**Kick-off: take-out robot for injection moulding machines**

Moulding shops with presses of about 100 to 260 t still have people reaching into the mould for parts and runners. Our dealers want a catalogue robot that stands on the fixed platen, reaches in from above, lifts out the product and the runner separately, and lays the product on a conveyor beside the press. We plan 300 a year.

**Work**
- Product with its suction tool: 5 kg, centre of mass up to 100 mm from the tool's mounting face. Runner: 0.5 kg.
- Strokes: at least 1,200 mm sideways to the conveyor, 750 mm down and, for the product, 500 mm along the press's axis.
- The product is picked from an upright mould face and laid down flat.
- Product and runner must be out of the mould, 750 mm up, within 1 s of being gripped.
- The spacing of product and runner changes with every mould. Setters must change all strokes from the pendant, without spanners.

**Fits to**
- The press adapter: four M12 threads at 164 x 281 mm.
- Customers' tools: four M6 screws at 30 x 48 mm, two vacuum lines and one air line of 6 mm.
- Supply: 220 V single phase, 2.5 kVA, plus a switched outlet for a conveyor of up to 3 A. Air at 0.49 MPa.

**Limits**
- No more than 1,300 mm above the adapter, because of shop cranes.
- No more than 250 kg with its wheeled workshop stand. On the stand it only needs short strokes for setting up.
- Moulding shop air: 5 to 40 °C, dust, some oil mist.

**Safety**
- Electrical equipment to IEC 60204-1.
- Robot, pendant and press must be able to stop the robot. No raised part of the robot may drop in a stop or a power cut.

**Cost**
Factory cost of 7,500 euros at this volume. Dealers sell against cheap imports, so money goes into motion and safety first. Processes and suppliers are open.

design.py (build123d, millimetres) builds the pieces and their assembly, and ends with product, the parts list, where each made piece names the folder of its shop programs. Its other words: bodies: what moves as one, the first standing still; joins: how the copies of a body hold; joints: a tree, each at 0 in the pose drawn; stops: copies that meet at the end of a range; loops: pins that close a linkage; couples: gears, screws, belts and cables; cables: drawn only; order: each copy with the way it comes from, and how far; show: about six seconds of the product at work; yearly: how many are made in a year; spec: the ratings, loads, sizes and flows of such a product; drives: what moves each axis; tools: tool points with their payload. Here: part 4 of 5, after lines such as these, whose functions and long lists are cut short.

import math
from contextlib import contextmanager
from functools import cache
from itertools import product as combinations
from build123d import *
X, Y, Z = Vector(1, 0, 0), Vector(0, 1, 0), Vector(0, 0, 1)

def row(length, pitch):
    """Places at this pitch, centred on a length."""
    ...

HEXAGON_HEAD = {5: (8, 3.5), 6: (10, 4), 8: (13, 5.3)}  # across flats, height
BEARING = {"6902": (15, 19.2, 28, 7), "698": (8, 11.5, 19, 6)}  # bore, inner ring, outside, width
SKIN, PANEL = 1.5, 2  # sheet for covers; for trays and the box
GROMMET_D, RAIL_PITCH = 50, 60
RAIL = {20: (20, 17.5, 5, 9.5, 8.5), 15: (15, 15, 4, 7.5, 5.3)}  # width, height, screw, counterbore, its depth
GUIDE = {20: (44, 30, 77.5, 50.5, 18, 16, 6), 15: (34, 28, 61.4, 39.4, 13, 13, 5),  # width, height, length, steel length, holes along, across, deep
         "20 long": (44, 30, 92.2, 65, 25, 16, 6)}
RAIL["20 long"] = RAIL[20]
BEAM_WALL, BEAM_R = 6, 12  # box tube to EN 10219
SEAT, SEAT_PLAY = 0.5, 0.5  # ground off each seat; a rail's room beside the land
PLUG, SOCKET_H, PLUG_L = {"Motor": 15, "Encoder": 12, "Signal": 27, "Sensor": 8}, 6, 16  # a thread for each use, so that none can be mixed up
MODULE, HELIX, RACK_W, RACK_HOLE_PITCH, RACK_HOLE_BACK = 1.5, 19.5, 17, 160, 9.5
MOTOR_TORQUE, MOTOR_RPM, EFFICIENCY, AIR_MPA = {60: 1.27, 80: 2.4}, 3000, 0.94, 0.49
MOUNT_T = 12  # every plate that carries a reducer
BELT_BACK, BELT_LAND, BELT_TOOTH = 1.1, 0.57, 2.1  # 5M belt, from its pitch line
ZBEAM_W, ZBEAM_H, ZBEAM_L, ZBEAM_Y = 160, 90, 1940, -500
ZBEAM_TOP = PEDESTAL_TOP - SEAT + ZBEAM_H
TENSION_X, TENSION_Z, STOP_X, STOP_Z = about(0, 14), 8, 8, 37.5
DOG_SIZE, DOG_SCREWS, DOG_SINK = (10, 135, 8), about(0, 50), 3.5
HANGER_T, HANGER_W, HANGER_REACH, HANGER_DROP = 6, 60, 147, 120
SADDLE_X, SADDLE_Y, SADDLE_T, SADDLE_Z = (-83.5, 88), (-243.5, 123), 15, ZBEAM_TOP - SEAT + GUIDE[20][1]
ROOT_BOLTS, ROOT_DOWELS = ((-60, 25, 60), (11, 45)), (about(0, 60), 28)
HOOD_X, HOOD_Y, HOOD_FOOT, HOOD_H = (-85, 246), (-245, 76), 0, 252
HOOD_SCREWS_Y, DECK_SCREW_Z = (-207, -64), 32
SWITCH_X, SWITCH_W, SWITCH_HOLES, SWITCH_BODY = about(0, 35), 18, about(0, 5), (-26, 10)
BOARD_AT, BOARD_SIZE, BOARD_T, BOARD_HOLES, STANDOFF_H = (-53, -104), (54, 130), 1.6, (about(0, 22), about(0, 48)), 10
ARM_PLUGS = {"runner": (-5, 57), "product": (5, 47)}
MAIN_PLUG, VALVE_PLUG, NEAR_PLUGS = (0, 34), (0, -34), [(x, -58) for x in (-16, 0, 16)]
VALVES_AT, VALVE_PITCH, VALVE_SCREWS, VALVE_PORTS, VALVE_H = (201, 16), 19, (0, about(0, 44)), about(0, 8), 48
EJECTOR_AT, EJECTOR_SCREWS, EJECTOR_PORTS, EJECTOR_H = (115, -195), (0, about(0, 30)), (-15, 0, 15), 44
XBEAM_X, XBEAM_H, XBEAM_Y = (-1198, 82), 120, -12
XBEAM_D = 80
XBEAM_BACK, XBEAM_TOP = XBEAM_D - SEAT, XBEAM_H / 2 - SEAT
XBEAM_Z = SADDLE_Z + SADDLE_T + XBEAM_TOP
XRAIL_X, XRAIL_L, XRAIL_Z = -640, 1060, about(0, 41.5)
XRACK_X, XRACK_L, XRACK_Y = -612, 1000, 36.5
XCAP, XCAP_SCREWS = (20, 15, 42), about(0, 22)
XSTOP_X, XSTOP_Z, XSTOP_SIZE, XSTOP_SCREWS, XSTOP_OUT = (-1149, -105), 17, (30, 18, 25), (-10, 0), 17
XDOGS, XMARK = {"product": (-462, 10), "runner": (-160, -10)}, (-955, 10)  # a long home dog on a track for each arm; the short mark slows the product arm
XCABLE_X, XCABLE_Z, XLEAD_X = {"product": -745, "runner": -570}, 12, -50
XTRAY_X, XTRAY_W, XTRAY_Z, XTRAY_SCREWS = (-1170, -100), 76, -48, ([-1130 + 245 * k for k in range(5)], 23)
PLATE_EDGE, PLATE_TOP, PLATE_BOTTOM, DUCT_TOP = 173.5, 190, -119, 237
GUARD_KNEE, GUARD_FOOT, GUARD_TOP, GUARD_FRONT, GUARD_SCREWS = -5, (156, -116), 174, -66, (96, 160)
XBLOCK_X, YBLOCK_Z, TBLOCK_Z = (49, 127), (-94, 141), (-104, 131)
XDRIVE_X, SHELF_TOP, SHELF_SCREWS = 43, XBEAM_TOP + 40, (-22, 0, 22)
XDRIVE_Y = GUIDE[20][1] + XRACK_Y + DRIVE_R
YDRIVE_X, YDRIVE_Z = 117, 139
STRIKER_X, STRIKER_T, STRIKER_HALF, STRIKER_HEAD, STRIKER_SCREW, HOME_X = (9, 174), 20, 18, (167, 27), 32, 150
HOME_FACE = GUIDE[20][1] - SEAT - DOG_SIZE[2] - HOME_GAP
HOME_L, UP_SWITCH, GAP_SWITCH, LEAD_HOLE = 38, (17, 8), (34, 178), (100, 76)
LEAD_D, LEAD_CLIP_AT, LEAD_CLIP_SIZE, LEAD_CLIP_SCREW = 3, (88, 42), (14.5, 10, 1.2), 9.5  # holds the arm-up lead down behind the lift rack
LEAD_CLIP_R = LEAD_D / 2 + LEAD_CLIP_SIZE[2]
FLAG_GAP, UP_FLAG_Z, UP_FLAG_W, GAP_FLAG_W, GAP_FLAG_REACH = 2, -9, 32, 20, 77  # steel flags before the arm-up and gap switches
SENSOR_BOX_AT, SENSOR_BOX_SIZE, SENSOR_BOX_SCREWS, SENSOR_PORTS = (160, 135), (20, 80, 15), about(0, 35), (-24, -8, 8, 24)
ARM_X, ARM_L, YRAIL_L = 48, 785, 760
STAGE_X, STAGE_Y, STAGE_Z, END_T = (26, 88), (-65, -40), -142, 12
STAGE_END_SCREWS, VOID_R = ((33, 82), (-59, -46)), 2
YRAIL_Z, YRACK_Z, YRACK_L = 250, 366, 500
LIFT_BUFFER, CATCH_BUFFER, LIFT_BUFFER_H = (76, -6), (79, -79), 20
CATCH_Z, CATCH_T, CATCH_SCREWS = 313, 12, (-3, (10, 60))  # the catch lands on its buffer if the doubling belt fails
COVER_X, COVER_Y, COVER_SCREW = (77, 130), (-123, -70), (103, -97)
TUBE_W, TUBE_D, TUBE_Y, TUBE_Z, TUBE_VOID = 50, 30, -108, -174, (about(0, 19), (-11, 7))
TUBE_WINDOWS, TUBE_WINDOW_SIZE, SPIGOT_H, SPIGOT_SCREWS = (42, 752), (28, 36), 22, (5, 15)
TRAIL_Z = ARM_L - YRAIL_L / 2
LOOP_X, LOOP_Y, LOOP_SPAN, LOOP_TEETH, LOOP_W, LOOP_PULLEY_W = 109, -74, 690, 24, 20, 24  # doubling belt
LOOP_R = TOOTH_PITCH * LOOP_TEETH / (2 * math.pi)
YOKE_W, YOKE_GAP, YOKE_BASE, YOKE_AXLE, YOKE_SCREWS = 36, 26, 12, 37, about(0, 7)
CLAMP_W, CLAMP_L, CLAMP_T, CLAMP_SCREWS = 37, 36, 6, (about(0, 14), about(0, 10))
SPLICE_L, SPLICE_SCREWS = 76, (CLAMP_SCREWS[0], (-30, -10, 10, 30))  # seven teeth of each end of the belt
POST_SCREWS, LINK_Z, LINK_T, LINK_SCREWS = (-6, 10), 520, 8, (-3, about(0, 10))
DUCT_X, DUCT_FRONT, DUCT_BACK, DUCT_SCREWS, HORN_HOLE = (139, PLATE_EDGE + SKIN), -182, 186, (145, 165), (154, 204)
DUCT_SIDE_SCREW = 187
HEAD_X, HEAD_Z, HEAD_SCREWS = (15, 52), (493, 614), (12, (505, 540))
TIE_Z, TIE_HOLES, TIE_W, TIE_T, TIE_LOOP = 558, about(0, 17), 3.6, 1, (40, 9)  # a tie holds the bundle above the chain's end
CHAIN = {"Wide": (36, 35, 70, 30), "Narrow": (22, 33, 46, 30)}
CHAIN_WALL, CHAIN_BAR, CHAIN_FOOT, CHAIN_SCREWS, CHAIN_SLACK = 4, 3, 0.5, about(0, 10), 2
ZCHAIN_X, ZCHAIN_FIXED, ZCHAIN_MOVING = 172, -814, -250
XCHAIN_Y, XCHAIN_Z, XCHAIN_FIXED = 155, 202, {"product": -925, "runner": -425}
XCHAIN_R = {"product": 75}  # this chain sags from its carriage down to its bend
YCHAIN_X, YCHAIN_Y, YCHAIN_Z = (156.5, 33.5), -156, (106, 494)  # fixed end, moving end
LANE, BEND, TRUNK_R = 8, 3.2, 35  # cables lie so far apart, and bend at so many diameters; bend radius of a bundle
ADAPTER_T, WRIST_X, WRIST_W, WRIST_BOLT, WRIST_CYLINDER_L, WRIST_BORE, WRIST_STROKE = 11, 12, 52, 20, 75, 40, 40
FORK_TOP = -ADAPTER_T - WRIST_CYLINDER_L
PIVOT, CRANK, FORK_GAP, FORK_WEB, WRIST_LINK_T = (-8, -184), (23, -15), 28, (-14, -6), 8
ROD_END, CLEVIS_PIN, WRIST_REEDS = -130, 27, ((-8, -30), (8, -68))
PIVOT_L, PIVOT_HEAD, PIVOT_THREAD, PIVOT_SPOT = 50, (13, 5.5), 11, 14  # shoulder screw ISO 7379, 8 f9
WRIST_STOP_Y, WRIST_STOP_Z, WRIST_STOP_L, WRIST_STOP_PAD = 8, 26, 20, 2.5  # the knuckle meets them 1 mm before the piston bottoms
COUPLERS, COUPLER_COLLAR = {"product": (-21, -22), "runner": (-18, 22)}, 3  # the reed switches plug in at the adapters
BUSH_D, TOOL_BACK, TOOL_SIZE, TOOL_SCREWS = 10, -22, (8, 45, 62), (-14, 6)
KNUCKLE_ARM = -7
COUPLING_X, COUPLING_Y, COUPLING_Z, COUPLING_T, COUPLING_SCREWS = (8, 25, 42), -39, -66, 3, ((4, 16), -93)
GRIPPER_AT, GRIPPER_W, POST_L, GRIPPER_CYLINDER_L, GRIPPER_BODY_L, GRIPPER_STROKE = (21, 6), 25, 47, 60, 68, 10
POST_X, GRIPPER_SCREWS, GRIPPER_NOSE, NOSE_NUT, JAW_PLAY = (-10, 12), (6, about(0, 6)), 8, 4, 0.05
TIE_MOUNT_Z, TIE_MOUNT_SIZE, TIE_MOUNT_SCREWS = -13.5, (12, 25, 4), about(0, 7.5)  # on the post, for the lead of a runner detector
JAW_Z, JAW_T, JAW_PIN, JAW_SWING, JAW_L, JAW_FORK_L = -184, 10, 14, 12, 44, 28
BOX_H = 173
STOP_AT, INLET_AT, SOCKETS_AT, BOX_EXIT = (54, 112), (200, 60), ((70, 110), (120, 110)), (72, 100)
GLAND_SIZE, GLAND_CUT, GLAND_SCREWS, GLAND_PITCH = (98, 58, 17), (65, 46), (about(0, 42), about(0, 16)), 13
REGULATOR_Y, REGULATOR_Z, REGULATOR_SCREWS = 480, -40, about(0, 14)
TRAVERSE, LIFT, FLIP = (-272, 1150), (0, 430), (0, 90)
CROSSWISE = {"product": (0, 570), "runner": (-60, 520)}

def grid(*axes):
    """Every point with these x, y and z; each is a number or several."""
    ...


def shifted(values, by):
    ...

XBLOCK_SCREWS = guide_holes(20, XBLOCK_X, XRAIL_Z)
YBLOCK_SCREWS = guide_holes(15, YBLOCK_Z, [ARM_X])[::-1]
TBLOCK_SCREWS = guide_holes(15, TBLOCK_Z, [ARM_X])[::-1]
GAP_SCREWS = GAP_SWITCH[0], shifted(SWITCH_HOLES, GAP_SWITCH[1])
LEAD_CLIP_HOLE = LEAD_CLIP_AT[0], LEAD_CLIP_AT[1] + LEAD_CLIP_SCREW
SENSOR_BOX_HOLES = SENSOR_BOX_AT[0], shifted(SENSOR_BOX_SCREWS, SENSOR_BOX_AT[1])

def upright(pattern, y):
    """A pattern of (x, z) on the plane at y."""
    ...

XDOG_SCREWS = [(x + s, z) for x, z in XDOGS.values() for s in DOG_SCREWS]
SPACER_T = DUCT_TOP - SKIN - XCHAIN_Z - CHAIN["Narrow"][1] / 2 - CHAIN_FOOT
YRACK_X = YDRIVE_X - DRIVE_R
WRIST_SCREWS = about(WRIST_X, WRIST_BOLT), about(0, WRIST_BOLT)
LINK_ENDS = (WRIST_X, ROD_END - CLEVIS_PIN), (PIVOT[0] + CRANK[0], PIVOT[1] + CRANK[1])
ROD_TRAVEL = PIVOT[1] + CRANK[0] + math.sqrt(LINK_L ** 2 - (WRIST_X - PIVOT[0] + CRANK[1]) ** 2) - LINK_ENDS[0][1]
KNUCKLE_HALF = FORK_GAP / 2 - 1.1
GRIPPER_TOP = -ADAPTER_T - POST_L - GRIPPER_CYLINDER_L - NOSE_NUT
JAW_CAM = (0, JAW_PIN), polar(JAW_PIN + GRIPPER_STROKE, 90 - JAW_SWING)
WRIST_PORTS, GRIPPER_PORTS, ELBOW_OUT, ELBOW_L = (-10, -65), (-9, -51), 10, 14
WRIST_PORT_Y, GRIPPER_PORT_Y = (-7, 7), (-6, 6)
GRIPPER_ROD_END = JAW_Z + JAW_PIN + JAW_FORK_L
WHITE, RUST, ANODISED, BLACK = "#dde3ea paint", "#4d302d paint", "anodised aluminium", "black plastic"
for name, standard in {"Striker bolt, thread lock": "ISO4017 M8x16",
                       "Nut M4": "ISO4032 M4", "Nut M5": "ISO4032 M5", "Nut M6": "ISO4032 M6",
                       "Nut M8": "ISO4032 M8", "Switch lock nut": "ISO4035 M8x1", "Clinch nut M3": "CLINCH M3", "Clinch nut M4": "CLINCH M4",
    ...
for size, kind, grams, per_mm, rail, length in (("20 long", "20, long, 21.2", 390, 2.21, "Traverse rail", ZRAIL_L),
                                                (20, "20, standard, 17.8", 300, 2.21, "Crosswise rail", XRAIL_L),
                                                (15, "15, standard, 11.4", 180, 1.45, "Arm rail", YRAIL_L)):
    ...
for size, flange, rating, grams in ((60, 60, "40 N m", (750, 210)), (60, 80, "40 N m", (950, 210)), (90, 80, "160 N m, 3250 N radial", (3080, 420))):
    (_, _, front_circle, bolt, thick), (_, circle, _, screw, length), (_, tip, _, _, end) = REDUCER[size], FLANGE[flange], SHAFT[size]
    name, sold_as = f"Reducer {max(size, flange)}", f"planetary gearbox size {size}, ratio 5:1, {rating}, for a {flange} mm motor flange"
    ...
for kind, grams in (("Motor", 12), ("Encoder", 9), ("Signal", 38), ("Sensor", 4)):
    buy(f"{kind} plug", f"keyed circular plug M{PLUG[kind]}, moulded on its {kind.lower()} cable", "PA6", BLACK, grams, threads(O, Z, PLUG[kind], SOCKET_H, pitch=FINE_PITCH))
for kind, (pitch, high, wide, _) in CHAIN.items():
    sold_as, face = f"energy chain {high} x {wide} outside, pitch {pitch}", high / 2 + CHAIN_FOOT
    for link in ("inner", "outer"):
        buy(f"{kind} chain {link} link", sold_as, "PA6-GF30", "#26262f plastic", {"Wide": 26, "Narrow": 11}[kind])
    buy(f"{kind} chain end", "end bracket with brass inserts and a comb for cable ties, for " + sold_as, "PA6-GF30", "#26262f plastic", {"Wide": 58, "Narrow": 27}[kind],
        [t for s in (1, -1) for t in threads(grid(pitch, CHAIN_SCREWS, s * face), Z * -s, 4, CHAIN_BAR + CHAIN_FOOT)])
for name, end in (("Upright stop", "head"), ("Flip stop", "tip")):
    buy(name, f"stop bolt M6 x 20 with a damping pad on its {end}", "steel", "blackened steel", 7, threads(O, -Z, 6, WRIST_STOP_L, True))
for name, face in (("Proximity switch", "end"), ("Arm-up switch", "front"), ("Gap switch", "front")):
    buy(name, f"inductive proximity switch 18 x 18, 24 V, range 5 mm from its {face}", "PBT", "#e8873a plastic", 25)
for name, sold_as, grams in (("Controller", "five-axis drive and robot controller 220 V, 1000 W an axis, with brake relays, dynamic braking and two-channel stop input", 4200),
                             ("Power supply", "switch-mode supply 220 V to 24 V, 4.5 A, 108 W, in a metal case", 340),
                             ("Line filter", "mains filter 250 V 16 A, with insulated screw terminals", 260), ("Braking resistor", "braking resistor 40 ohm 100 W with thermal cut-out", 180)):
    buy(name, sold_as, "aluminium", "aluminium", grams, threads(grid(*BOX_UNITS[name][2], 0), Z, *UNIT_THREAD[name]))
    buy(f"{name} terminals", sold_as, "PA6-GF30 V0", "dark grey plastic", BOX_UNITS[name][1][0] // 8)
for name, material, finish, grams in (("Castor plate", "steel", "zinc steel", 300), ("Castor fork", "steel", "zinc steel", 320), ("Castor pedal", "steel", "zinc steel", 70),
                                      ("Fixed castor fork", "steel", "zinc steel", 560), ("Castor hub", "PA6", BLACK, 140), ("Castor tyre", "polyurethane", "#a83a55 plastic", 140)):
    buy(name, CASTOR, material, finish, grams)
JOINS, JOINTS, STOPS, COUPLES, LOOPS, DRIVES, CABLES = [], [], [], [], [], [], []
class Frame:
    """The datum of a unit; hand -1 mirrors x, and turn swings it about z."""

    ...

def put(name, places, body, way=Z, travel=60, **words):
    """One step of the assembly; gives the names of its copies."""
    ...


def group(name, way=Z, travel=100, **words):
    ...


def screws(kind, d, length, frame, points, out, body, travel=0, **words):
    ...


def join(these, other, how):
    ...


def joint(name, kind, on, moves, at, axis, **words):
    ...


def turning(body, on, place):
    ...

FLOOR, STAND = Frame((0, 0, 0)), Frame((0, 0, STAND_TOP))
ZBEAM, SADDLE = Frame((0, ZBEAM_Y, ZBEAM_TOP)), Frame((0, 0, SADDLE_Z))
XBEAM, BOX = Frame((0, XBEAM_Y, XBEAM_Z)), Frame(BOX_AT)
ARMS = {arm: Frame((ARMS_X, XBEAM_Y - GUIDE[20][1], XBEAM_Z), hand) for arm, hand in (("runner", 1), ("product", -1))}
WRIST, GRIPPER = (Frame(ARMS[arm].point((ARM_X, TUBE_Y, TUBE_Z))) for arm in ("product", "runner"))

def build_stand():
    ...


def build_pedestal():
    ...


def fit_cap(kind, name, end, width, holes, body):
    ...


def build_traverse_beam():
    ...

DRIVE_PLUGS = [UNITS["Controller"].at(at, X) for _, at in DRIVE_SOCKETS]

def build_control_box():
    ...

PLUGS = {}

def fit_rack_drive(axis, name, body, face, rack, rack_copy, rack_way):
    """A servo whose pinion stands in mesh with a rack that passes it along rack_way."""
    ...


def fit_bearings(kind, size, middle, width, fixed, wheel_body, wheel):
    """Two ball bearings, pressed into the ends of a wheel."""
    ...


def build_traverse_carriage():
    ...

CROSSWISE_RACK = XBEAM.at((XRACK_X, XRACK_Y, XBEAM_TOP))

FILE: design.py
def build_crosswise_beam():
    body, floor = "carriage", SADDLE_T + BEAM_WALL - SEAT
    with group("crosswise beam"):
        put("Crosswise beam", XBEAM.at(), body)
        put("Crosswise rail", [XBEAM.at((XRAIL_X, 0, z), -Y) for z in XRAIL_Z], body, -Y)
        screws("Cap", 5, 16, XBEAM, grid(shifted(row(XRAIL_L, RAIL_PITCH), XRAIL_X), RAIL[20][4] - RAIL[20][1], XRAIL_Z), -Y, body)
        put("Switch dog", [XBEAM.at((x, -SEAT, z), -Y, Z) for x, z in XDOGS.values()], body, -Y)
        screws("Cap", 3, 10, XBEAM, [(x, DOG_SINK - DOG_SIZE[2] - SEAT, z) for x, z in XDOG_SCREWS], -Y, body)
        put("Dog sleeve", XBEAM.at(upright(XMARK, -SEAT)[0], -Y), body, -Y)
        screws("Cap", 5, 12, XBEAM, upright(XMARK, -SEAT - 3), -Y, body)
        put("Beam grommet", XBEAM.at((XLEAD_X, -SEAT, 0), -Y), body, -Y)
        put("Beam grommet", [XBEAM.at((x, XBEAM_BACK, XCABLE_Z), Y) for x in XCABLE_X.values()], body, Y)
        put("Crosswise chain tray", XBEAM.at((0, XBEAM_BACK, XTRAY_Z)), body, Y)
        screws("Button", 5, 8, XBEAM, grid(XTRAY_SCREWS[0], XBEAM_BACK + PANEL, XTRAY_Z + XTRAY_SCREWS[1]), Y, body)
    put("Washer M8", [SADDLE.at(p) for p in grid(*ROOT_BOLTS, floor)], body, Z, XBEAM_H)
    screws("Cap", 8, 20, SADDLE, grid(*ROOT_BOLTS, floor + 1.6), Z, body)


def build_telescope(arm, rack):
    frame, title, stage, tube = ARMS[arm], arm.title(), f"{arm} stage", f"{arm} tube"
    top, seat, (front, back) = STAGE_Z + ARM_L, RAIL[15][1] - RAIL[15][4], STAGE_Y
    put(f"{title} middle stage", frame.at(), stage)
    with group(tube, -Y):
        put("Inner tube", frame.at((ARM_X, TUBE_Y, TUBE_Z)), tube)
        put("Arm rail", frame.at((ARM_X, TUBE_Y + TUBE_D / 2, TUBE_Z + TRAIL_Z), Y, Z), tube, Y)
        screws("Cap", 4, 16, frame, grid(ARM_X, TUBE_Y + TUBE_D / 2 + seat, shifted(row(YRAIL_L, RAIL_PITCH), TUBE_Z + TRAIL_Z)), Y, tube)
        for z in TBLOCK_Z[::-1]:
            put("Guide block 15", frame.at((ARM_X, TUBE_Y + TUBE_D / 2, z), Y, Z), stage, -Z, 380)
        put("Belt angle", frame.at((LOOP_X, LOOP_Y - LOOP_R - BELT_BACK, LINK_Z), even="z"), tube, frame.way(X))
        screws("Cap", 5, 14, frame, grid(ARM_X + TUBE_W / 2 + LINK_T, TUBE_Y + LINK_SCREWS[0], shifted(LINK_SCREWS[1], LINK_Z)), X, tube)
        put("Tube catch", frame.at((ARM_X + (TUBE_W + CATCH_T) / 2, TUBE_Y, CATCH_Z)), tube, frame.way(X))
        screws("Cap", 6, 18, frame, grid(ARM_X + TUBE_W / 2 + CATCH_T, TUBE_Y + CATCH_SCREWS[0], shifted(CATCH_SCREWS[1], CATCH_Z)), X, tube)
        put("Tube flag", frame.at((0, 0, UP_FLAG_Z), even="z"), tube, frame.way(-X))
        screws("Button", 5, 8, frame, grid(ARM_X - TUBE_W / 2 - PANEL, TUBE_Y + LINK_SCREWS[0], shifted(LINK_SCREWS[1], UP_FLAG_Z)), -X, tube)
    screws("Cap", 4, 20, frame, upright(TBLOCK_SCREWS, back - 9), Y, stage)
    put("Arm rail", frame.at((ARM_X, back, YRAIL_Z), Y, Z), stage, Y)
    screws("Cap", 4, 16, frame, grid(ARM_X, back + seat, shifted(row(YRAIL_L, RAIL_PITCH), YRAIL_Z)), Y, stage)
    for z in YBLOCK_Z[::-1]:
        put("Guide block 15", frame.at((ARM_X, back, z), Y, Z), f"{arm} carriage", -Z, 380)
    put("Lift rack", rack, stage, Y)
    screws("Cap", 5, 20, frame, grid(YRACK_X - RACK_HOLE_BACK, back + RACK_W - 6, shifted(row(YRACK_L, RACK_HOLE_PITCH), YRACK_Z)), Y, stage)
    pulleys, low = [], STAGE_Z + YOKE_AXLE
    for name, end, axle, s, length in ((f"{arm} lower pulley", STAGE_Z, low, -1, 20), (f"{arm} upper pulley", top, low + LOOP_SPAN, 1, 40)):
        out, along = Z * s, lambda x: frame.at((LOOP_X + x, LOOP_Y, axle), X)
        put("Stage end plate", frame.at((0, 0, end + s * END_T / 2), even="z"), stage, out)
        screws("Cap", 6, 25, frame, grid(*STAGE_END_SCREWS, end + s * END_T), out, stage)
        put("Lift buffer", frame.at((*LIFT_BUFFER, end), -out), stage, -out, 12)
        with group(f"{name} yoke", frame.way(X)):
            yoke = put("Pulley yoke", frame.at((LOOP_X, LOOP_Y, axle + s * YOKE_AXLE), -out), stage)
            with group(name, -out):
                pulleys += put("Doubling pulley", along(0), name)
                put("Pulley sleeve", along(BEARING["698"][3] - LOOP_PULLEY_W / 2), stage, X)
                fit_bearings("Pulley", "698", along(0), LOOP_PULLEY_W, stage, name, pulleys[-1:])
            put("Pulley shim", [along(-YOKE_GAP / 2), along(LOOP_PULLEY_W / 2)], stage, -out, 30)
            join(put("Pulley pin", along(0.5 - YOKE_W / 2), stage, frame.way(X), 40), yoke, "press")
        bolts = shifted(YOKE_SCREWS, LOOP_X), LOOP_Y
        if s > 0:  # the upper screws draw the belt tight, and nuts lock them
            put("Nut M5", [frame.at(p, -Z) for p in grid(*bolts, end)], stage, Y, 30)
        screws("Hexagon" if s > 0 else "Cap", 5, length, frame, grid(*bolts, end + s * END_T), out, stage)
        turning(name, stage, along(0))
    put("Lift buffer", frame.at((*CATCH_BUFFER, STAGE_Z)), stage, Z, 12)
    belt = put("Doubling belt", frame.at((LOOP_X, LOOP_Y, low + LOOP_SPAN / 2)), stage, in_place="threaded")
    return pulleys, belt[0]


def clamp_belt(name, pattern, frame, z, s, body):
    """Clamps the rear (s = 1) or the front (s = -1) run of a doubling belt."""
    y = LOOP_Y + s * (LOOP_R - BELT_LAND)
    plate = put(name, frame.at((LOOP_X, y, z), Y * s), body, path=[list(Y * -4 * s), list(frame.way(X) * 50)])
    screws("Cap", 4, 14, frame, grid(shifted(pattern[0], LOOP_X), y - s * CLAMP_T, shifted(pattern[1], z)), Y * -s, body)
    return plate


def sensor_plugs(arm):
    """Home switch, arm-up switch, reed switches and, on the runner arm, the gap switch."""
    return [ARMS[arm].at(p, -Y) for p in grid(SENSOR_BOX_AT[0], -MOUNT_T - SENSOR_BOX_SIZE[2], shifted(SENSOR_PORTS, SENSOR_BOX_AT[1]))]


def build_arm(arm):
    frame, title, body = ARMS[arm], arm.title(), f"{arm} carriage"
    crosswise, lift, telescope = f"{arm} crosswise", f"{arm} lift", f"{arm} telescope"
    rack = frame.at((YRACK_X, STAGE_Y[1], YRACK_Z), Y, Z)
    with group(body, -X, 1050):
        put("Arm plate", frame.at((0, -MOUNT_T / 2, 0), even="y"), body)
        put("Guide block 20", [frame.at(p, -Y) for p in grid(XBLOCK_X, GUIDE[20][1], XRAIL_Z)], body, Y)
        screws("Cap", 5, 16, frame, upright(XBLOCK_SCREWS, 1 - MOUNT_T), -Y, body)
        put(f"{title} striker", frame.at(), body, Y)
        put("Belt post", frame.at((LOOP_X, -MOUNT_T, 0), even="z"), body, -Y)
        screws("Cap", 5, 20, frame, [(STRIKER_SCREW, STRIKER_T - 12, 0)], Y, body)
        screws("Cap", 5, 30, frame, grid(shifted(POST_SCREWS, LOOP_X), STRIKER_T - 12, 0), Y, body)
        put("Home switch", frame.at((HOME_X, HOME_FACE, XDOGS[arm][1]), Y), body, -Y, 40)
        put("Switch lock nut", frame.at((HOME_X, -MOUNT_T, XDOGS[arm][1]), -Y), body, -Y, 10)
        if arm == "runner":
            put("Buffer", frame.at((STRIKER_X[0], STRIKER_T / 2, 0), -X), body, frame.way(-X), 10)
            put("Gap switch", frame.at(upright(GAP_SWITCH, 0)[0], Y, Z), body, Y)
            screws("Cap", 3, 20, frame, upright(GAP_SCREWS, SWITCH_W - 4), Y, body)
        else:
            put("Gap flag", frame.at((0, 0, GAP_SWITCH[1]), even="z"), body, Y)
            screws("Cap", 3, 10, frame, upright(GAP_SCREWS, PANEL), Y, body)
        put("Sensor box", frame.at(upright(SENSOR_BOX_AT, -MOUNT_T)[0], -Y), body, -Y)
        screws("Cap", 3, 20, frame, upright(SENSOR_BOX_HOLES, -MOUNT_T - SENSOR_BOX_SIZE[2]), -Y, body)
        put("Sensor plug", sensor_plugs(arm)[:3], body, -Y, 10)
        put("Sensor plug" if arm == "runner" else "Socket cap", sensor_plugs(arm)[3], body, -Y, 10)
        put("Arm-up switch", frame.at(upright(UP_SWITCH, -MOUNT_T)[0], -Y), body, -Y)
        screws("Cap", 3, 20, frame, grid(shifted(SWITCH_HOLES, UP_SWITCH[0]), 4 - MOUNT_T - SWITCH_W, UP_SWITCH[1]), -Y, body)
        put("Lead clip", frame.at(upright(LEAD_CLIP_AT, -MOUNT_T)[0], -Y, Z, "y"), body, -Y, 10)
        screws("Button", 4, 8, frame, upright(LEAD_CLIP_HOLE, -MOUNT_T - 2 * LEAD_CLIP_SIZE[2]), -Y, body)
        put("Motor shelf", frame.at((XDRIVE_X, XDRIVE_Y, SHELF_TOP)), body, Y)
        screws("Cap", 6, 25, frame, grid(shifted(SHELF_SCREWS, XDRIVE_X), -MOUNT_T, SHELF_TOP - MOUNT_T / 2), -Y, body)
        fit_rack_drive(f"{title} lift", lift, body, frame.at((YDRIVE_X, 0, YDRIVE_Z), -Y, -X, "y"), rack, f"Lift rack-{list(ARMS).index(arm) + 1}", -Z)
        with group(f"{arm} telescope", path=[list(frame.way(-X) * 3.2), [0, -150, 0]]):
            pulleys, belt = build_telescope(arm, rack)
            carried = clamp_belt("Belt clamp plate", CLAMP_SCREWS, frame, LINK_Z, -1, f"{arm} tube")
            build_wrist() if arm == "product" else build_gripper()
        screws("Cap", 4, 16, frame, upright(YBLOCK_SCREWS, 0), Y, body)
        anchored = clamp_belt("Belt splice plate", SPLICE_SCREWS, frame, 0, 1, body)
        fit_rack_drive("Crosswise", crosswise, body, frame.at((XDRIVE_X, XDRIVE_Y, SHELF_TOP), -Z, -Y, "y"), CROSSWISE_RACK, "Crosswise rack-1", X)
    # Both arms share the rails: the controller and the gap switch keep the runner arm behind the product arm, which here moves right out first
    first = {"after": {"product crosswise": CROSSWISE["product"][1]}} if arm == "runner" else {}
    joint(crosswise, "slide", "carriage", body, frame.point((sum(XBLOCK_X) / 2, 0, 0)), -X, range=CROSSWISE[arm], **first)
    joint(lift, "slide", body, f"{arm} stage", frame.point((ARM_X, STAGE_Y[1], 0)), -Z, range=LIFT)
    joint(telescope, "slide", f"{arm} stage", f"{arm} tube", frame.point((ARM_X, TUBE_Y + TUBE_D / 2, 0)), -Z, range=LIFT)
    turn = frame.hand * math.degrees(1 / LOOP_R)
    COUPLES.extend([{"follows": f"{arm} lower pulley", "drive": lift, "ratio": turn, "between": pulleys[:1] + anchored, "belt": belt},
                    {"follows": f"{arm} upper pulley", "drive": f"{arm} lower pulley", "between": pulleys[::-1], "belt": belt},
                    {"follows": telescope, "drive": f"{arm} upper pulley", "ratio": 1 / turn, "between": carried + pulleys[1:], "belt": belt}])


def close_crosswise_beam():
    body = "carriage"
    put("Crosswise rack", CROSSWISE_RACK, body, path=[[0, -5, 0], [-1100, 0, 0]])
    screws("Cap", 5, 16, XBEAM, grid(shifted(row(XRACK_L, RACK_HOLE_PITCH), XRACK_X), XRACK_Y - RACK_HOLE_BACK, XBEAM_TOP + RACK_W - 6), Z, body)
    for x, s in zip(XSTOP_X, (1, -1)):
        put("Crosswise stop", XBEAM.at((x, -SEAT, XSTOP_Z), -Y, X * s), body, -Y)
        screws("Cap", 5, 30, XBEAM, grid([x + s * u for u in XSTOP_SCREWS], -SEAT - XSTOP_SIZE[2], XSTOP_Z), -Y, body)
        put("Buffer", XBEAM.at((x + s * XSTOP_SIZE[0] / 2, -SEAT - XSTOP_OUT, XSTOP_Z), X * s), body, X * s, 10)
    fit_cap("Crosswise", "tip cap", Frame(XBEAM.point((XBEAM_X[0], XBEAM_D / 2 - SEAT, XBEAM_TOP)), turn=-90), XBEAM_D, XCAP_SCREWS, body)


def fix_spigot(frame, body):
    screws("Button", 5, 16, frame, grid(-TUBE_W / 2, sum(TUBE_VOID[1]) / 2, SPIGOT_SCREWS), -X, body)


def fit_coupler(arm, frame, body):
    put("Lead coupler", frame.at((*COUPLERS[arm], 0)), body, Z, 20)
    for z, out in ((COUPLER_COLLAR, Z), (-ADAPTER_T, -Z)):
        put("Sensor plug", frame.at((*COUPLERS[arm], z), out), body, out, 10)


WRIST_ELBOWS = [WRIST.at((WRIST_X + WRIST_W / 2, y, z - ADAPTER_T), X, Z) for y, z in zip(WRIST_PORT_Y, WRIST_PORTS)]
GRIPPER_AXIS = Frame(GRIPPER.point((*GRIPPER_AT, 0)))
GRIPPER_ELBOWS = [GRIPPER_AXIS.at((-GRIPPER_W / 2, y, z - ADAPTER_T - POST_L), -X, Z) for y, z in zip(GRIPPER_PORT_Y, GRIPPER_PORTS)]


def build_wrist():
    body, pivot, (upper, lower) = "product tube", Frame(WRIST.point(upright(PIVOT, 0)[0])), [Vector(x, 0, z) for x, z in LINK_ENDS]
    with group("wrist", -Z, 40):
        cylinder = put("Wrist cylinder", WRIST.at((WRIST_X, 0, -ADAPTER_T)), body) + put("Wrist piston", WRIST.at((WRIST_X, 0, ROD_END)), "wrist rod", None)
        with group("wrist link", -Z):
            clevis = put("Wrist clevis", WRIST.at((WRIST_X, 0, ROD_END)), "wrist rod")  # with thread lock
            put("Wrist link", WRIST.at(upper, Y, (lower - upper).normalized()), "wrist link", -Z)
            join(put("Clevis pin", WRIST.at(upper - Y * 8, Y), "wrist rod", -Y), clevis, "press")
        put("Wrist fork", WRIST.at(), body, -Z, 150)
        for name, y, x in (("Upright stop", WRIST_STOP_Y, TOOL_BACK + WRIST_STOP_PAD + HEXAGON_HEAD[6][1]), ("Flip stop", -WRIST_STOP_Y, -KNUCKLE_ARM - WRIST_STOP_L)):
            put("Nut M6", pivot.at((FORK_WEB[0] - PIVOT[0], y, WRIST_STOP_Z), -X, Z), body, -X)
            put(name, pivot.at((x, y, WRIST_STOP_Z), -X, Z), body, -X, 25)
        put("Wrist adapter", WRIST.at(), body)
        fit_coupler("product", WRIST, body)
        screws("Cap", 5, 90, WRIST, grid(*WRIST_SCREWS, -5.5), Z, body)
        with group("flip plate", -Z):
            knuckle = put("Wrist knuckle", pivot.at(), "wrist")
            for s in (1, -1):
                join(put("Pivot bush", pivot.at((0, s * KNUCKLE_HALF, 0), Y * s), "wrist", Y * s), knuckle, "press")
            put("Tool plate", pivot.at((TOOL_BACK, 0, 0)), "wrist", -X)
            screws("Cap", 5, 12, pivot, grid(TOOL_BACK - TOOL_SIZE[0] + 5, 0, TOOL_SCREWS), -X, "wrist")
        put("Wrist pivot pin", pivot.at((0, WRIST_W / 2 - PIVOT_L, 0), -Y), body, -Y, 65)
        put("Washer M6", pivot.at((0, WRIST_W / 2, 0), Y), body, Y, 15)
        put("Nut M6", pivot.at((0, WRIST_W / 2 + 1.6, 0), Y), body, Y, 15)  # with thread lock
        join(put("Crank pin", WRIST.at(lower - Y * 12, Y), "wrist", -Y), knuckle, "press")
        put("Flow control", WRIST_ELBOWS, body, X, 10)
        join(put("Reed switch", [WRIST.at((WRIST_X - WRIST_W / 2, y, z), Z, -X) for y, z in WRIST_REEDS], body, -X, 10), cylinder, "clamp")
        put("Coupling bracket", WRIST.at(), body, -Y)
        screws("Cap", 3, 8, WRIST, upright(COUPLING_SCREWS, -WRIST_W / 2 - COUPLING_T), -Y, body)
        put("Tool coupling", [WRIST.at((x, COUPLING_Y, COUPLING_Z)) for x in COUPLING_X], body, Z, 25)
        put("Coupling nut", [WRIST.at((x, COUPLING_Y, COUPLING_Z - COUPLING_T), -Z) for x in COUPLING_X], body, -Z, 25)
    fix_spigot(WRIST, body)
    joint("wrist", "hinge", body, "wrist", pivot.origin, -Y, range=FLIP)
    joint("wrist rod", "slide", body, "wrist rod", WRIST.point((WRIST_X, 0, FORK_TOP)), Z, range=(0, ROD_TRAVEL))
    joint("wrist link", "hinge", "wrist rod", "wrist link", WRIST.point(upper), Y)
    LOOPS.append({"between": ["wrist link", "wrist"], "at": list(WRIST.point(lower)), "axis": list(Y)})
    STOPS.extend([{"joint": "wrist", "at": FLIP[0], "between": ["Tool plate-1", "Upright stop-1"]}, {"joint": "wrist", "at": FLIP[1], "between": ["Wrist knuckle-1", "Flip stop-1"]}])
    lever = CRANK[0] + CRANK[1] * (lower - upper).X / (upper - lower).Z
    # Upright, where the tool's weight pulls; flipped, the tool hangs under the pivot and half of this is left
    torque = round(AIR_MPA * math.pi * (WRIST_BORE / 2) ** 2 * lever / 1000, 1)
    DRIVES.append({"joint": "wrist", "by": cylinder, "rated": torque, "peak": torque, "speed": 225})


def build_gripper():
    body, frame, pin_z = "runner tube", GRIPPER_AXIS, JAW_Z + JAW_PIN
    with group("gripper", -Z, 40):
        cylinder = put("Gripper cylinder", frame.at((0, 0, -ADAPTER_T - POST_L)), body) + put("Gripper piston", frame.at((0, 0, GRIPPER_ROD_END)), "gripper rod", None)
        put("Gripper post", frame.at((0, 0, -ADAPTER_T)), body)
        mount_z = TIE_MOUNT_Z - ADAPTER_T
        put("Tie mount", frame.at((POST_X[1], 0, mount_z), X), body, X, 10)
        screws("Cap", 3, 10, frame, grid(POST_X[1] + TIE_MOUNT_SIZE[2], 0, shifted(TIE_MOUNT_SCREWS, mount_z)), X, body)
        put("Gripper adapter", GRIPPER.at(), body)
        fit_coupler("runner", GRIPPER, body)
        screws("Cap", 5, 60, frame, grid(*GRIPPER_SCREWS, -5.5), Z, body)
        put("Panel nut", frame.at((0, 0, GRIPPER_TOP)), body, -Z, 40)  # locks the body once the jaws are turned to the runner
        clevis = put("Gripper clevis", frame.at((0, 0, pin_z)), "gripper rod", -Z)  # with thread lock
        housing = put("Gripper body", frame.at((0, 0, GRIPPER_TOP)), body, -Z, 80)
        with group("jaws", -Z):
            for name, s in (("right jaw", 1), ("left jaw", -1)):
                place, along = frame.at((0, 0, JAW_Z), Z, X * s), Vector(JAW_CAM[1]) - Vector(JAW_CAM[0])
                put("Gripper jaw", place, name, Y * -s)
                joint(name, "hinge", body, name, place.position, Y * -s, range=(0, JAW_SWING))
                LOOPS.append({"between": [name, "gripper rod"], "type": "slot", "at": list(frame.point((0, -s * JAW_T / 4, pin_z))), "axis": list(Y),
                              "along": list(Vector(s * along.X, 0, along.Y).normalized())})
        join(put("Gripper pivot pin", frame.at((0, 0.5 - GRIPPER_W / 2, JAW_Z), Y), body, -Y), housing, "press")
        join(put("Cam pin", frame.at((0, -8, pin_z), Y), "gripper rod", -Y), clevis, "press")
        put("Flow control", GRIPPER_ELBOWS, body, -X, 10)
        join(put("Reed switch", frame.at((9, GRIPPER_W / 2, GRIPPER_TOP + 16), Z, Y), body, Y, 10), cylinder, "clamp")
    fix_spigot(GRIPPER, body)
    joint("gripper", "slide", body, "gripper rod", frame.point((0, 0, GRIPPER_TOP)), Z, range=(0, GRIPPER_STROKE))
    force = round(AIR_MPA * math.pi * 10 ** 2)  # closing; the rod's side gives 16% less to open
    DRIVES.append({"joint": "gripper", "by": cylinder, "rated": force, "peak": force, "speed": 100})


class Chain:
    """An energy chain, link by link. Its place has the fixed pin at the origin, x along the fixed run and z toward the moving run."""

    def __init__(self, name, kind, count, place, moving_pin, rate, ends, radius=None):
        self.name, self.kind, self.count, self.place, self.rate, self.ends = name, kind, count, place, rate, ends
        self.reach, _, self.height = (place.inverse() * Pos(moving_pin)).position
        self.pitch, self.radius = CHAIN[kind][0], radius or self.height / 2
        self.bodies = [f"{name} link {k + 1}" for k in range(count)]
        pins = self.pins(0)
        self.links = [place * Pos(x, 0, z) * Rot(0, sum(self.bends(0)[k:]) - 180, 0) for k, (x, z) in enumerate(pins[:-1])]
        self.fixed_end, self.moving_end = place * Pos(-2 * self.pitch, 0, 0), place * Pos(self.reach, 0, self.height) * Rot(0, 180, 0)

    def path(self, straight, reach):
        """Length and points of the centre line: the fixed run, the bend, and the moving run, which sags if it lies above the bend."""
        r, run, rise = self.radius, straight - reach, self.height - 2 * self.radius
        sag = 2 * math.atan2(rise, run) if rise > 0.01 else 0
        wide = r + run / math.sin(sag) if sag else 0
        length = straight + r * (math.pi - sag) + (wide * sag if sag else run)

        def point(s):
            if s <= straight:
                return s, 0
            if s <= straight + r * (math.pi - sag):
                return straight + r * math.sin((s - straight) / r), r - r * math.cos((s - straight) / r)
            if sag and s < length:
                return reach + wide * math.sin((length - s) / wide), self.height - wide * (1 - math.cos((length - s) / wide))
            return reach + length - s, self.height
        return length, point

    def pins(self, travel):
        reach = self.reach + self.rate * travel
        straight, spare = (self.count * self.pitch + reach - math.pi * self.radius) / 2, 1
        while abs(spare) > 1e-4:
            length, point = self.path(straight, reach)
            pins, s = [(0, 0)], 0
            for _ in range(self.count):
                for _ in range(5):
                    s += self.pitch - math.dist(point(s), pins[-1])
                pins.append(point(s))
            spare = s - length
            straight += spare / 2
        return pins

    @cache
    def bends(self, travel):
        """The angle from each link to the next when the axis has moved so far."""
        pins = self.pins(travel)
        headings = [math.degrees(math.atan2(abs(b[1] - a[1]), b[0] - a[0])) for a, b in zip(pins, pins[1:])] + [180]
        return [b - a for a, b in zip(headings, headings[1:])]

    def pose(self, travel):
        return {body: round(now - drawn, 3) for body, now, drawn in list(zip(self.bodies, self.bends(travel), self.bends(0)))[1:-1]}

    def fit_end(self, moving, face, kind, length, grip):
        """Screws an end link down by its outer (face = -1) or inner face, through a grip."""
        place, body = (self.fixed_end, self.moving_end)[moving], self.ends[moving]
        out, seat = Plane(place).z_dir * face, face * (CHAIN[self.kind][1] / 2 + CHAIN_FOOT + grip)
        put(f"{self.kind} chain end", place, body, -out, 5)
        screws(kind, 4, length, FLOOR, [(place * Pos(self.pitch, y, seat)).position for y in CHAIN_SCREWS], out, body)

    def lay(self):
        for k, (body, place, drawn) in enumerate(zip(self.bodies, self.links, self.bends(0))):
            put(f"{self.kind} chain {'outer' if k % 2 else 'inner'} link", place, body, in_place="threaded")
            on, swing = [*self.bodies, self.ends[1]][k + 1], (-CHAIN_SLACK - drawn, CHAIN[self.kind][3] - drawn)
            joint(body, "hinge", on, body, (place * Pos(self.pitch, 0, 0)).position, Plane(place).y_dir, range=swing, limp=on in self.bodies)
        LOOPS.append({"between": [self.bodies[0], self.ends[0]], "at": list(self.place.position), "axis": list(Plane(self.place).y_dir)})

    def stations(self):
        """The way of the cables through it."""
        middles = [(body, place * Pos(self.pitch / 2, 0, 0)) for body, place in zip(self.bodies, self.links)]
        places = [(self.ends[0], self.fixed_end), *middles[::2], (self.ends[1], self.moving_end * Pos(2 * self.pitch, 0, 0))]
        return [(body, place.position, Plane(place).x_dir) for body, place in places]


def lying(kind, floor):
    """Height of the pins of a chain that lies on a floor."""
    return floor + PANEL + CHAIN_FOOT + CHAIN[kind][1] / 2


CHAINS = {"traverse": Chain("traverse", "Wide", 31, FLOOR.at((ZCHAIN_X, ZCHAIN_FIXED, lying("Wide", ZBEAM_TOP - HANGER_DROP + HANGER_T)), Z, -Y),
                            SADDLE.point((ZCHAIN_X, ZCHAIN_MOVING, lying("Wide", SADDLE_T))), 1, ("frame", "carriage"))}
for arm, frame in ARMS.items():
    moving_pin = frame.point((YCHAIN_X[0] + CHAIN["Narrow"][0], XCHAIN_Y, XCHAIN_Z))
    fixed_pin = FLOOR.at((XCHAIN_FIXED[arm], moving_pin.Y, lying("Narrow", XBEAM_Z + XTRAY_Z)), Z, frame.way(X))
    CHAINS[f"{arm} crosswise"] = Chain(f"{arm} crosswise", "Narrow", 31, fixed_pin, moving_pin, -frame.hand, ("carriage", f"{arm} carriage"), XCHAIN_R.get(arm))
    CHAINS[f"{arm} lift"] = Chain(f"{arm} lift", "Narrow", 37, frame.at((YCHAIN_X[0], YCHAIN_Y, YCHAIN_Z[0]), -X, -Z, "y"),
                                  frame.point((YCHAIN_X[1], YCHAIN_Y, YCHAIN_Z[1])), 2, (f"{arm} carriage", f"{arm} tube"))

def build_chains_and_covers():
    CHAINS["traverse"].fit_end(False, -1, "Button", 6, PANEL)
    CHAINS["traverse"].fit_end(True, 1, "Button", 6, PANEL)
    for arm, frame in ARMS.items():
        title, body, stage, tube = arm.title(), f"{arm} carriage", f"{arm} stage", f"{arm} tube"
        crosswise, lift, ends = CHAINS[f"{arm} crosswise"], CHAINS[f"{arm} lift"], (STAGE_Z - END_T / 2, STAGE_Z + ARM_L + END_T / 2)
        put(f"{title} arm cover", frame.at(), stage, -Y)
        screws("Button", 4, 8, frame, grid(COVER_SCREW[0], COVER_Y[0], ends), -Y, stage)
        screws("Button", 4, 8, frame, grid(COVER_X[1], COVER_SCREW[1], ends), X, stage)
        put(f"{title} guard", frame.at(), body, frame.way(X))
        screws("Button", 4, 8, frame, grid(DUCT_X[1], -MOUNT_T / 2, GUARD_SCREWS), X, body)
        with group(f"{arm} duct"):
            put(f"{title} duct", frame.at(), body)
            put("Chain spacer", frame.at((YCHAIN_X[0], XCHAIN_Y, DUCT_TOP - SKIN)), body, -Z)
            crosswise.fit_end(True, -1, "Cap", 22, SKIN + SPACER_T)
            lift.fit_end(False, -1, "Button", 6, SKIN)
        screws("Button", 4, 8, frame, grid(DUCT_SCREWS, -MOUNT_T / 2, DUCT_TOP), Z, body)
        screws("Button", 4, 8, frame, [(DUCT_X[1], -MOUNT_T / 2, DUCT_SIDE_SCREW)], X, body)
        with group(f"{arm} chain head", -Y):
            head = put(f"{title} chain head", frame.at(), tube)
            join(put("Cable tie", frame.at((HEAD_X[0], YCHAIN_Y, TIE_Z), even="z"), tube, in_place="tied"), head, "tie")
            lift.fit_end(True, -1, "Button", 6, SKIN)
        screws("Button", 4, 6, frame, grid(ARM_X + HEAD_SCREWS[0], TUBE_Y - TUBE_D / 2 - SKIN, HEAD_SCREWS[1]), -Y, tube)
        crosswise.fit_end(False, -1, "Button", 6, PANEL)
    for chain in CHAINS.values():
        chain.lay()
    with group("hood", Z, 300):  # TIG corner seams, ground smooth
        shell = put("Hood shell", SADDLE.at(), "carriage")
        join(put("Hood left side", SADDLE.at(), "carriage", -X) + put("Hood right side", SADDLE.at(), "carriage", X), shell, "weld")
    screws("Button", 4, 8, SADDLE, grid(HOOD_X[0], HOOD_SCREWS_Y, SADDLE_T / 2), -X, "carriage")
    screws("Button", 4, 6, SADDLE, grid(HOOD_X[1], HOOD_SCREWS_Y, DECK_SCREW_Z), X, "carriage")
    for y, s in ((HOOD_Y[0], -1), (SADDLE_Y[1], 1)):
        put("Striker bolt, thread lock", SADDLE.at((-s * STOP_X, y, SADDLE_T / 2), Y * s), "carriage", Y * s, 20)


build_stand()
build_pedestal()
build_traverse_beam()
build_control_box()
build_traverse_carriage()
build_crosswise_beam()
for arm in ARMS:
    build_arm(arm)
close_crosswise_beam()
build_chains_and_covers()


# ======== Cables and air tubes

POWER, SIGNAL, MULTICORE, LEAD = (7, "black rubber"), (5, "dark grey rubber"), (7, "grey rubber"), (LEAD_D, "black rubber")
TUBE = {d: (d, BLACK) for d in (4, 6, 8)}


def run(body, frame, corners, radius):
    """Stations along straight lines with round corners."""
    points = [p if isinstance(p, Vector) else frame.point(p) for p in corners]
    ways = [(b - a).normalized() for a, b in zip(points, points[1:])]
    stations = [(body, points[0], ways[0])]
    for p, a, b in zip(points[1:], ways, ways[1:]):
        half = math.radians(a.get_angle(b)) / 2
        if half > 0.01:
            reach, bulge = radius * math.tan(half), radius / math.cos(half) - radius
            stations += [(body, p - a * reach, a), (body, p + (b - a).normalized() * bulge, (a + b).normalized()), (body, p + b * reach, b)]
    return stations + [(body, points[-1], ways[-1])]


def lane(stations, side, u, v):
    """One cable of a bundle."""
    found = []
    for (_, last, before), (body, point, way) in zip(stations[:1] + stations, stations):
        side = (side - (before + way) * side.dot(way) / (1 + before.dot(way))).normalized()
        if max(map(abs, way)) > 0.9999 and (point - last).length > 40:  # it untwists along a straight
            side = max((X, -X, Y, -Y, Z, -Z), key=side.dot)
        found.append((body, point + side * u + way.cross(side) * v, way))
    return found


def onward(stations, frame, ahead, corners, kind):
    """Leads a cable straight ahead, and then round these corners to its end."""
    body, point, way = stations[-1]
    return stations + run(body, frame, [point, point + way * ahead, *corners], BEND * kind[0])


def cable(kind, stations):
    apart = stations[:1] + [b for a, b in zip(stations, stations[1:-1]) if min((b[1] - p[1]).length for p in (a, stations[-1])) > 1] + stations[-1:]
    CABLES.append({"d": kind[0], "finish": kind[1], "through": [[body, [round(v, 2) for v in point], [round(v, 4) for v in way]] for body, point, way in apart]})


def behind(plug, straight):
    """The corner before a plug, and its cable's end."""
    return [(plug * Pos(0, 0, PLUG_L + length)).position for length in (straight, 0)]


def on_board(plug, high):
    """The corner above one of the junction board's plugs, and the plug."""
    return [SADDLE.point((BOARD_AT[0] + plug[0], BOARD_AT[1] + plug[1], z)) for z in (high, SADDLE_T + STANDOFF_H + BOARD_T)]


def valve_port(valve, port, high):
    return [SADDLE.point((VALVES_AT[0] + row(4 * VALVE_PITCH, VALVE_PITCH)[valve], VALVES_AT[1] + VALVE_PORTS[port], z)) for z in (SADDLE_T + PANEL + VALVE_H, high)]


def ejector_port(port, high):
    return [SADDLE.point((EJECTOR_AT[0], EJECTOR_AT[1] + EJECTOR_PORTS[port], z)) for z in (SADDLE_T + PANEL + EJECTOR_H, high)]


def in_gland(column, layer, z):
    return BOX.point((BOX_EXIT[0] + column * GLAND_PITCH, BOX_EXIT[1] + layer * GLAND_PITCH, z))


def from_controller(socket, kind, column, layer, under_motor=False):
    """From a socket of the controller, out of the box by its gland and through the traverse chain."""
    chain = CHAINS["traverse"].stations()
    mouth, entry, low = in_gland(0, 0, BOX_H + 40), chain[0][1], chain[-1][1].Z - SADDLE.origin.Z
    crown = mouth + Z * (TRUNK_R + 2)
    trunk = run("frame", FLOOR, [mouth, crown, crown - Y * 56, entry + Y * 22, entry], TRUNK_R) + chain
    if under_motor:
        trunk += run("carriage", SADDLE, [chain[-1][1], (ZCHAIN_X, -140, low), (128, -70, low), *grid((128, 90), XBEAM_Y + XBEAM_D / 2, low + 14)], TRUNK_R)
    trunk, (corner, plug) = lane(trunk, X, column * LANE, layer * LANE), behind(DRIVE_PLUGS[socket], 24 + 8 * (socket % 2))
    under, over = in_gland(column, layer, BOX_H - 34 - LANE * layer), in_gland(column, layer, BOX_H + GLAND_SIZE[2] + 1)
    return run("frame", FLOOR, [plug, corner, Vector(corner.X, corner.Y, under.Z), under, over], BEND * kind[0]) + trunk


def to_arm(arm, column, layer):
    """Along the inside of the crosswise beam, out through its back and through an arm's crosswise chain."""
    chain, hole, s = CHAINS[f"{arm} crosswise"].stations(), XCABLE_X[arm], ARMS[arm].hand
    _, y, low = chain[0][1] - XBEAM.origin
    inside = {"runner": [(-260, 27, XCABLE_Z)], "product": [(-260, 27, low), (-610, 27, low), (-680, 27, XCABLE_Z)]}[arm]
    corners = [*inside, (hole, 27, XCABLE_Z), (hole, y, XCABLE_Z), (hole + 54 * s, y, XCABLE_Z), (hole + 82 * s, y, low), chain[0][1]]
    return lane(run("carriage", XBEAM, corners, TRUNK_R) + chain, Y * -s, column * LANE, layer * LANE * s)


def down_lift(arm, u, v):
    """Through an arm's duct and lift chain, down the inner tube and out of its lower window."""
    frame, chain, (x, z) = ARMS[arm], CHAINS[f"{arm} lift"].stations(), HORN_HOLE
    core, (low, high) = TUBE_Y + sum(TUBE_VOID[1]) / 2, shifted(TUBE_WINDOWS, TUBE_Z)
    duct = [(x, 20, z), (x, -35, z), (YCHAIN_X[0], -95, z + 10), (YCHAIN_X[0], YCHAIN_Y, z + 10), chain[0][1]]
    tube = [chain[-1][1], (ARM_X - 3, YCHAIN_Y - 2, high + 6), (ARM_X, core, high + 6), (ARM_X, core, low + 8), (ARM_X, core - 20, low - 4)]
    return lane(run(f"{arm} carriage", frame, duct, 24) + chain + run(f"{arm} tube", frame, tube, 23)[1:], X, u, v)


def down_arm(arm, feed, u, v):
    """On from the crosswise chain to the tool."""
    way, (body, point, heading) = down_lift(arm, u, v), feed[-1]
    turn = point + heading * 28
    return feed + run(body, ARMS[arm], [point, turn, Vector(turn.X, way[0][1].Y + 80, turn.Z), way[0][1] + Y * 20, way[0][1]], 22) + way


def lay_motor_cables():
    for k, (kind, plug) in enumerate(zip((POWER, SIGNAL), PLUGS["traverse"])):
        way, (corner, end) = from_controller(9 - k, kind, 0.5 + k, -1), behind(plug, 26)
        cable(kind, onward(way, FLOOR, 24, [(way[-1][1].X, way[-1][1].Y + 24, corner.Z), corner, end], kind))
    for a, (arm, frame) in enumerate(ARMS.items()):
        for k, kind in enumerate((POWER, SIGNAL)):
            for m, axis in enumerate(("crosswise", "lift")):
                column, (corner, end) = 2 * m + k - 1.5, behind(PLUGS[f"{arm} {axis}"][k], 24)
                way = from_controller(4 * m + 2 * a + 1 - k, kind, column, a, True) + to_arm(arm, column, 1)
                if axis == "lift":
                    cable(kind, onward(way, frame, abs(way[-1][1].X - corner.X), [corner, end], kind))
                else:
                    cable(kind, onward(way, frame, 42, [Vector(way[-1][1].X - 42 * frame.hand, corner.Y, corner.Z), corner, end], kind))


def lay_air_tubes():
    outlet, chain = ZBEAM.point((ZBEAM_W / 2 + 23, REGULATOR_Y - 20, REGULATOR_Z - 44)), lane(CHAINS["traverse"].stations(), X, 3 * LANE, 0)
    inlet = ("carriage", SADDLE.point((VALVES_AT[0], VALVES_AT[1] - 50, SADDLE_T + PANEL + 6)), Y)
    cable(TUBE[8], run("frame", FLOOR, [outlet, outlet - Y * 280, chain[0][1] + Y * 280, chain[0][1]], 60) + chain + [inlet])
    cable(TUBE[6], run("carriage", SADDLE, valve_port(3, 0, 180) + ejector_port(0, 180)[::-1], 20))
    into_beam = lambda corners: run("carriage", SADDLE, [*corners, Vector(0, corners[-1].Y, corners[-1].Z)], 20)
    vacuum = [ejector_port(port, high) + [SADDLE.point((EJECTOR_AT[0], y, z)) for z in (high, 90)] for port, y, high in ((1, 53, 164), (2, 45, 156))]
    for k, (source, x) in enumerate(zip((*vacuum, valve_port(0, 0, 90)), COUPLING_X)):
        way = down_arm("product", into_beam(source) + to_arm("product", k - 1.5, 0), 6.5 * (1 - k), 3.2)
        cable(TUBE[6], onward(way, WRIST, 16, [(x, COUPLING_Y, COUPLING_Z + 46), (x, COUPLING_Y, COUPLING_Z + 28)], TUBE[6]))
    for valve, arm, frame, elbows, detour, straight in ((1, "product", WRIST, WRIST_ELBOWS, (44, -36, 22), (20, 75)), (2, "runner", GRIPPER, GRIPPER_ELBOWS, (-34, -25, -8), (18, 55))):
        for k, elbow in enumerate(elbows):
            way = down_arm(arm, into_beam(valve_port(valve, k, 90 + 8 * valve)) + to_arm(arm, k - 1.5, -1), -2.5 - 4.5 * k, -3.2)
            mouth = (elbow * Pos(ELBOW_L, 0, ELBOW_OUT)).position
            cable(TUBE[4], onward(way, frame, 18 - 4 * k, [frame.point(detour) + Z * 5 * k, mouth + Z * straight[k], mouth], TUBE[4]))
    (left, right, _), top = COUPLING_X, COUPLING_Z - 20  # until a tool is fitted, a loop keeps dirt out of the two vacuum lines
    loop = [(left, top), (left, top - 8), (left - 22, top - 82), (right + 22, top - 82), (right, top - 8), (right, top)]
    cable(TUBE[6], run("product tube", WRIST, [(x, COUPLING_Y, z) for x, z in loop], 22))


def lay_sensor_leads():
    way, (corner, plug) = from_controller(10, MULTICORE, -0.5, -1), on_board(MAIN_PLUG, 195)
    cable(MULTICORE, onward(way, FLOOR, 24, [(way[-1][1].X, way[-1][1].Y + 24, corner.Z), corner, plug], MULTICORE))
    coils = [(VALVES_AT[0] - VALVE_PITCH / 2, VALVES_AT[1] - 30, z) for z in (SADDLE_T + PANEL + VALVE_H - 8, 210)]
    cable(SIGNAL, run("carriage", SADDLE, coils + on_board(VALVE_PLUG, 210), 20))
    switch = [(EJECTOR_AT[0] - x, EJECTOR_AT[1] - 10, SADDLE_T + 28) for x in (10, 40)]
    cable(LEAD, run("carriage", SADDLE, [*switch, (0, EJECTOR_AT[1] - 10, 80), *on_board(NEAR_PLUGS[2], 80)], 12))
    for x, plug in zip(SWITCH_X, NEAR_PLUGS):
        front, top = SADDLE_Y[0] - 11, SADDLE_T / 2 + SWITCH_BODY[1]
        cable(LEAD, run("carriage", SADDLE, [(x, front, top), (x, front, top + 10), (x, -222, top + 10), (BOARD_AT[0] + plug[0], -200, 66), *on_board(plug, 66)], 9.5))


def lay_arm_leads(arm):
    """One trunk from the junction board to the arm's sensor box, where each switch plugs in."""
    frame, body, (u, v) = ARMS[arm], f"{arm} carriage", ARM_PLUGS[arm]
    (hole_x, hole_z), (box_x, box_z), axis = LEAD_HOLE, SENSOR_BOX_AT, SADDLE_T + XBEAM_TOP + u
    feed = run("carriage", SADDLE, [*on_board((u, v), axis)[::-1], *grid((XLEAD_X + u, -110), XBEAM_Y + 24, axis)], BEND * SIGNAL[0]) + to_arm(arm, 1.5, 0)
    descent = [*grid(80, 38, (XCHAIN_Z, SHELF_TOP + 8)), *grid(hole_x, (16, -30), hole_z), *grid(box_x, -20, (hole_z, box_z - SENSOR_BOX_SIZE[1] / 2))]
    cable(SIGNAL, onward(feed, frame, 54, descent, SIGNAL))
    ports, track, (up_x, up_z), (gap_x, gap_z) = [behind(plug, 12) for plug in sensor_plugs(arm)], XDOGS[arm][1], UP_SWITCH, GAP_SWITCH
    local = [grid(HOME_X, (HOME_FACE - HOME_L, -55), track),
             [(up_x, -21, up_z + SWITCH_BODY[1]), *grid((up_x, 136), -MOUNT_T - LEAD_CLIP_R, LEAD_CLIP_AT[1]), (152, -59, 80)],
             [(gap_x + SWITCH_BODY[1], 9, gap_z), (120, 16, gap_z), *grid(HORN_HOLE[0] - 5, (16, -55), HORN_HOLE[1] - 7)]]
    corner, plug = ports.pop(2)
    for corners, port in zip(local, ports):
        cable(LEAD, run(body, frame, corners + port, BEND * LEAD[0]))
    (x, y), top, bottom, way = COUPLERS[arm], COUPLER_COLLAR + PLUG_L, -ADAPTER_T - PLUG_L, down_lift(arm, 2.5, -3.2)[6:]
    if arm == "product":
        hand, detour = WRIST, [(x - 3, -44, top + 15)]
        reeds = [[(-44, v, z - 22), (-44, v, z + 6), (WRIST_X - WRIST_W / 2 - 1, v, z + 6)][k:] for k, (v, z) in enumerate(WRIST_REEDS)]
    else:
        hand, detour = GRIPPER, [(-TUBE_W / 2 - LEAD_D, v, z) for v, z in ((-40, 36), (16, 39))]  # along the tube's wall, clear of the passing wrist
        reeds = [[(30, 34, -70), (30, 34, GRIPPER_TOP + 22), (30, GRIPPER_AT[1] + GRIPPER_W / 2 + 1, GRIPPER_TOP + 22)]]
    rise = run(body, frame, [plug, corner - Y * 4, Vector(way[0][1].X, corner.Y - 4, way[0][1].Z), way[0][1]], BEND * LEAD[0])
    cable(LEAD, onward(rise + way, hand, 23, [*detour, (x, y, top + 15), (x, y, top)], LEAD))
    for corners in reeds:
        cable(LEAD, run(f"{arm} tube", hand, [(x, y, bottom), (x, y, bottom - 18), *corners], BEND * LEAD[0]))
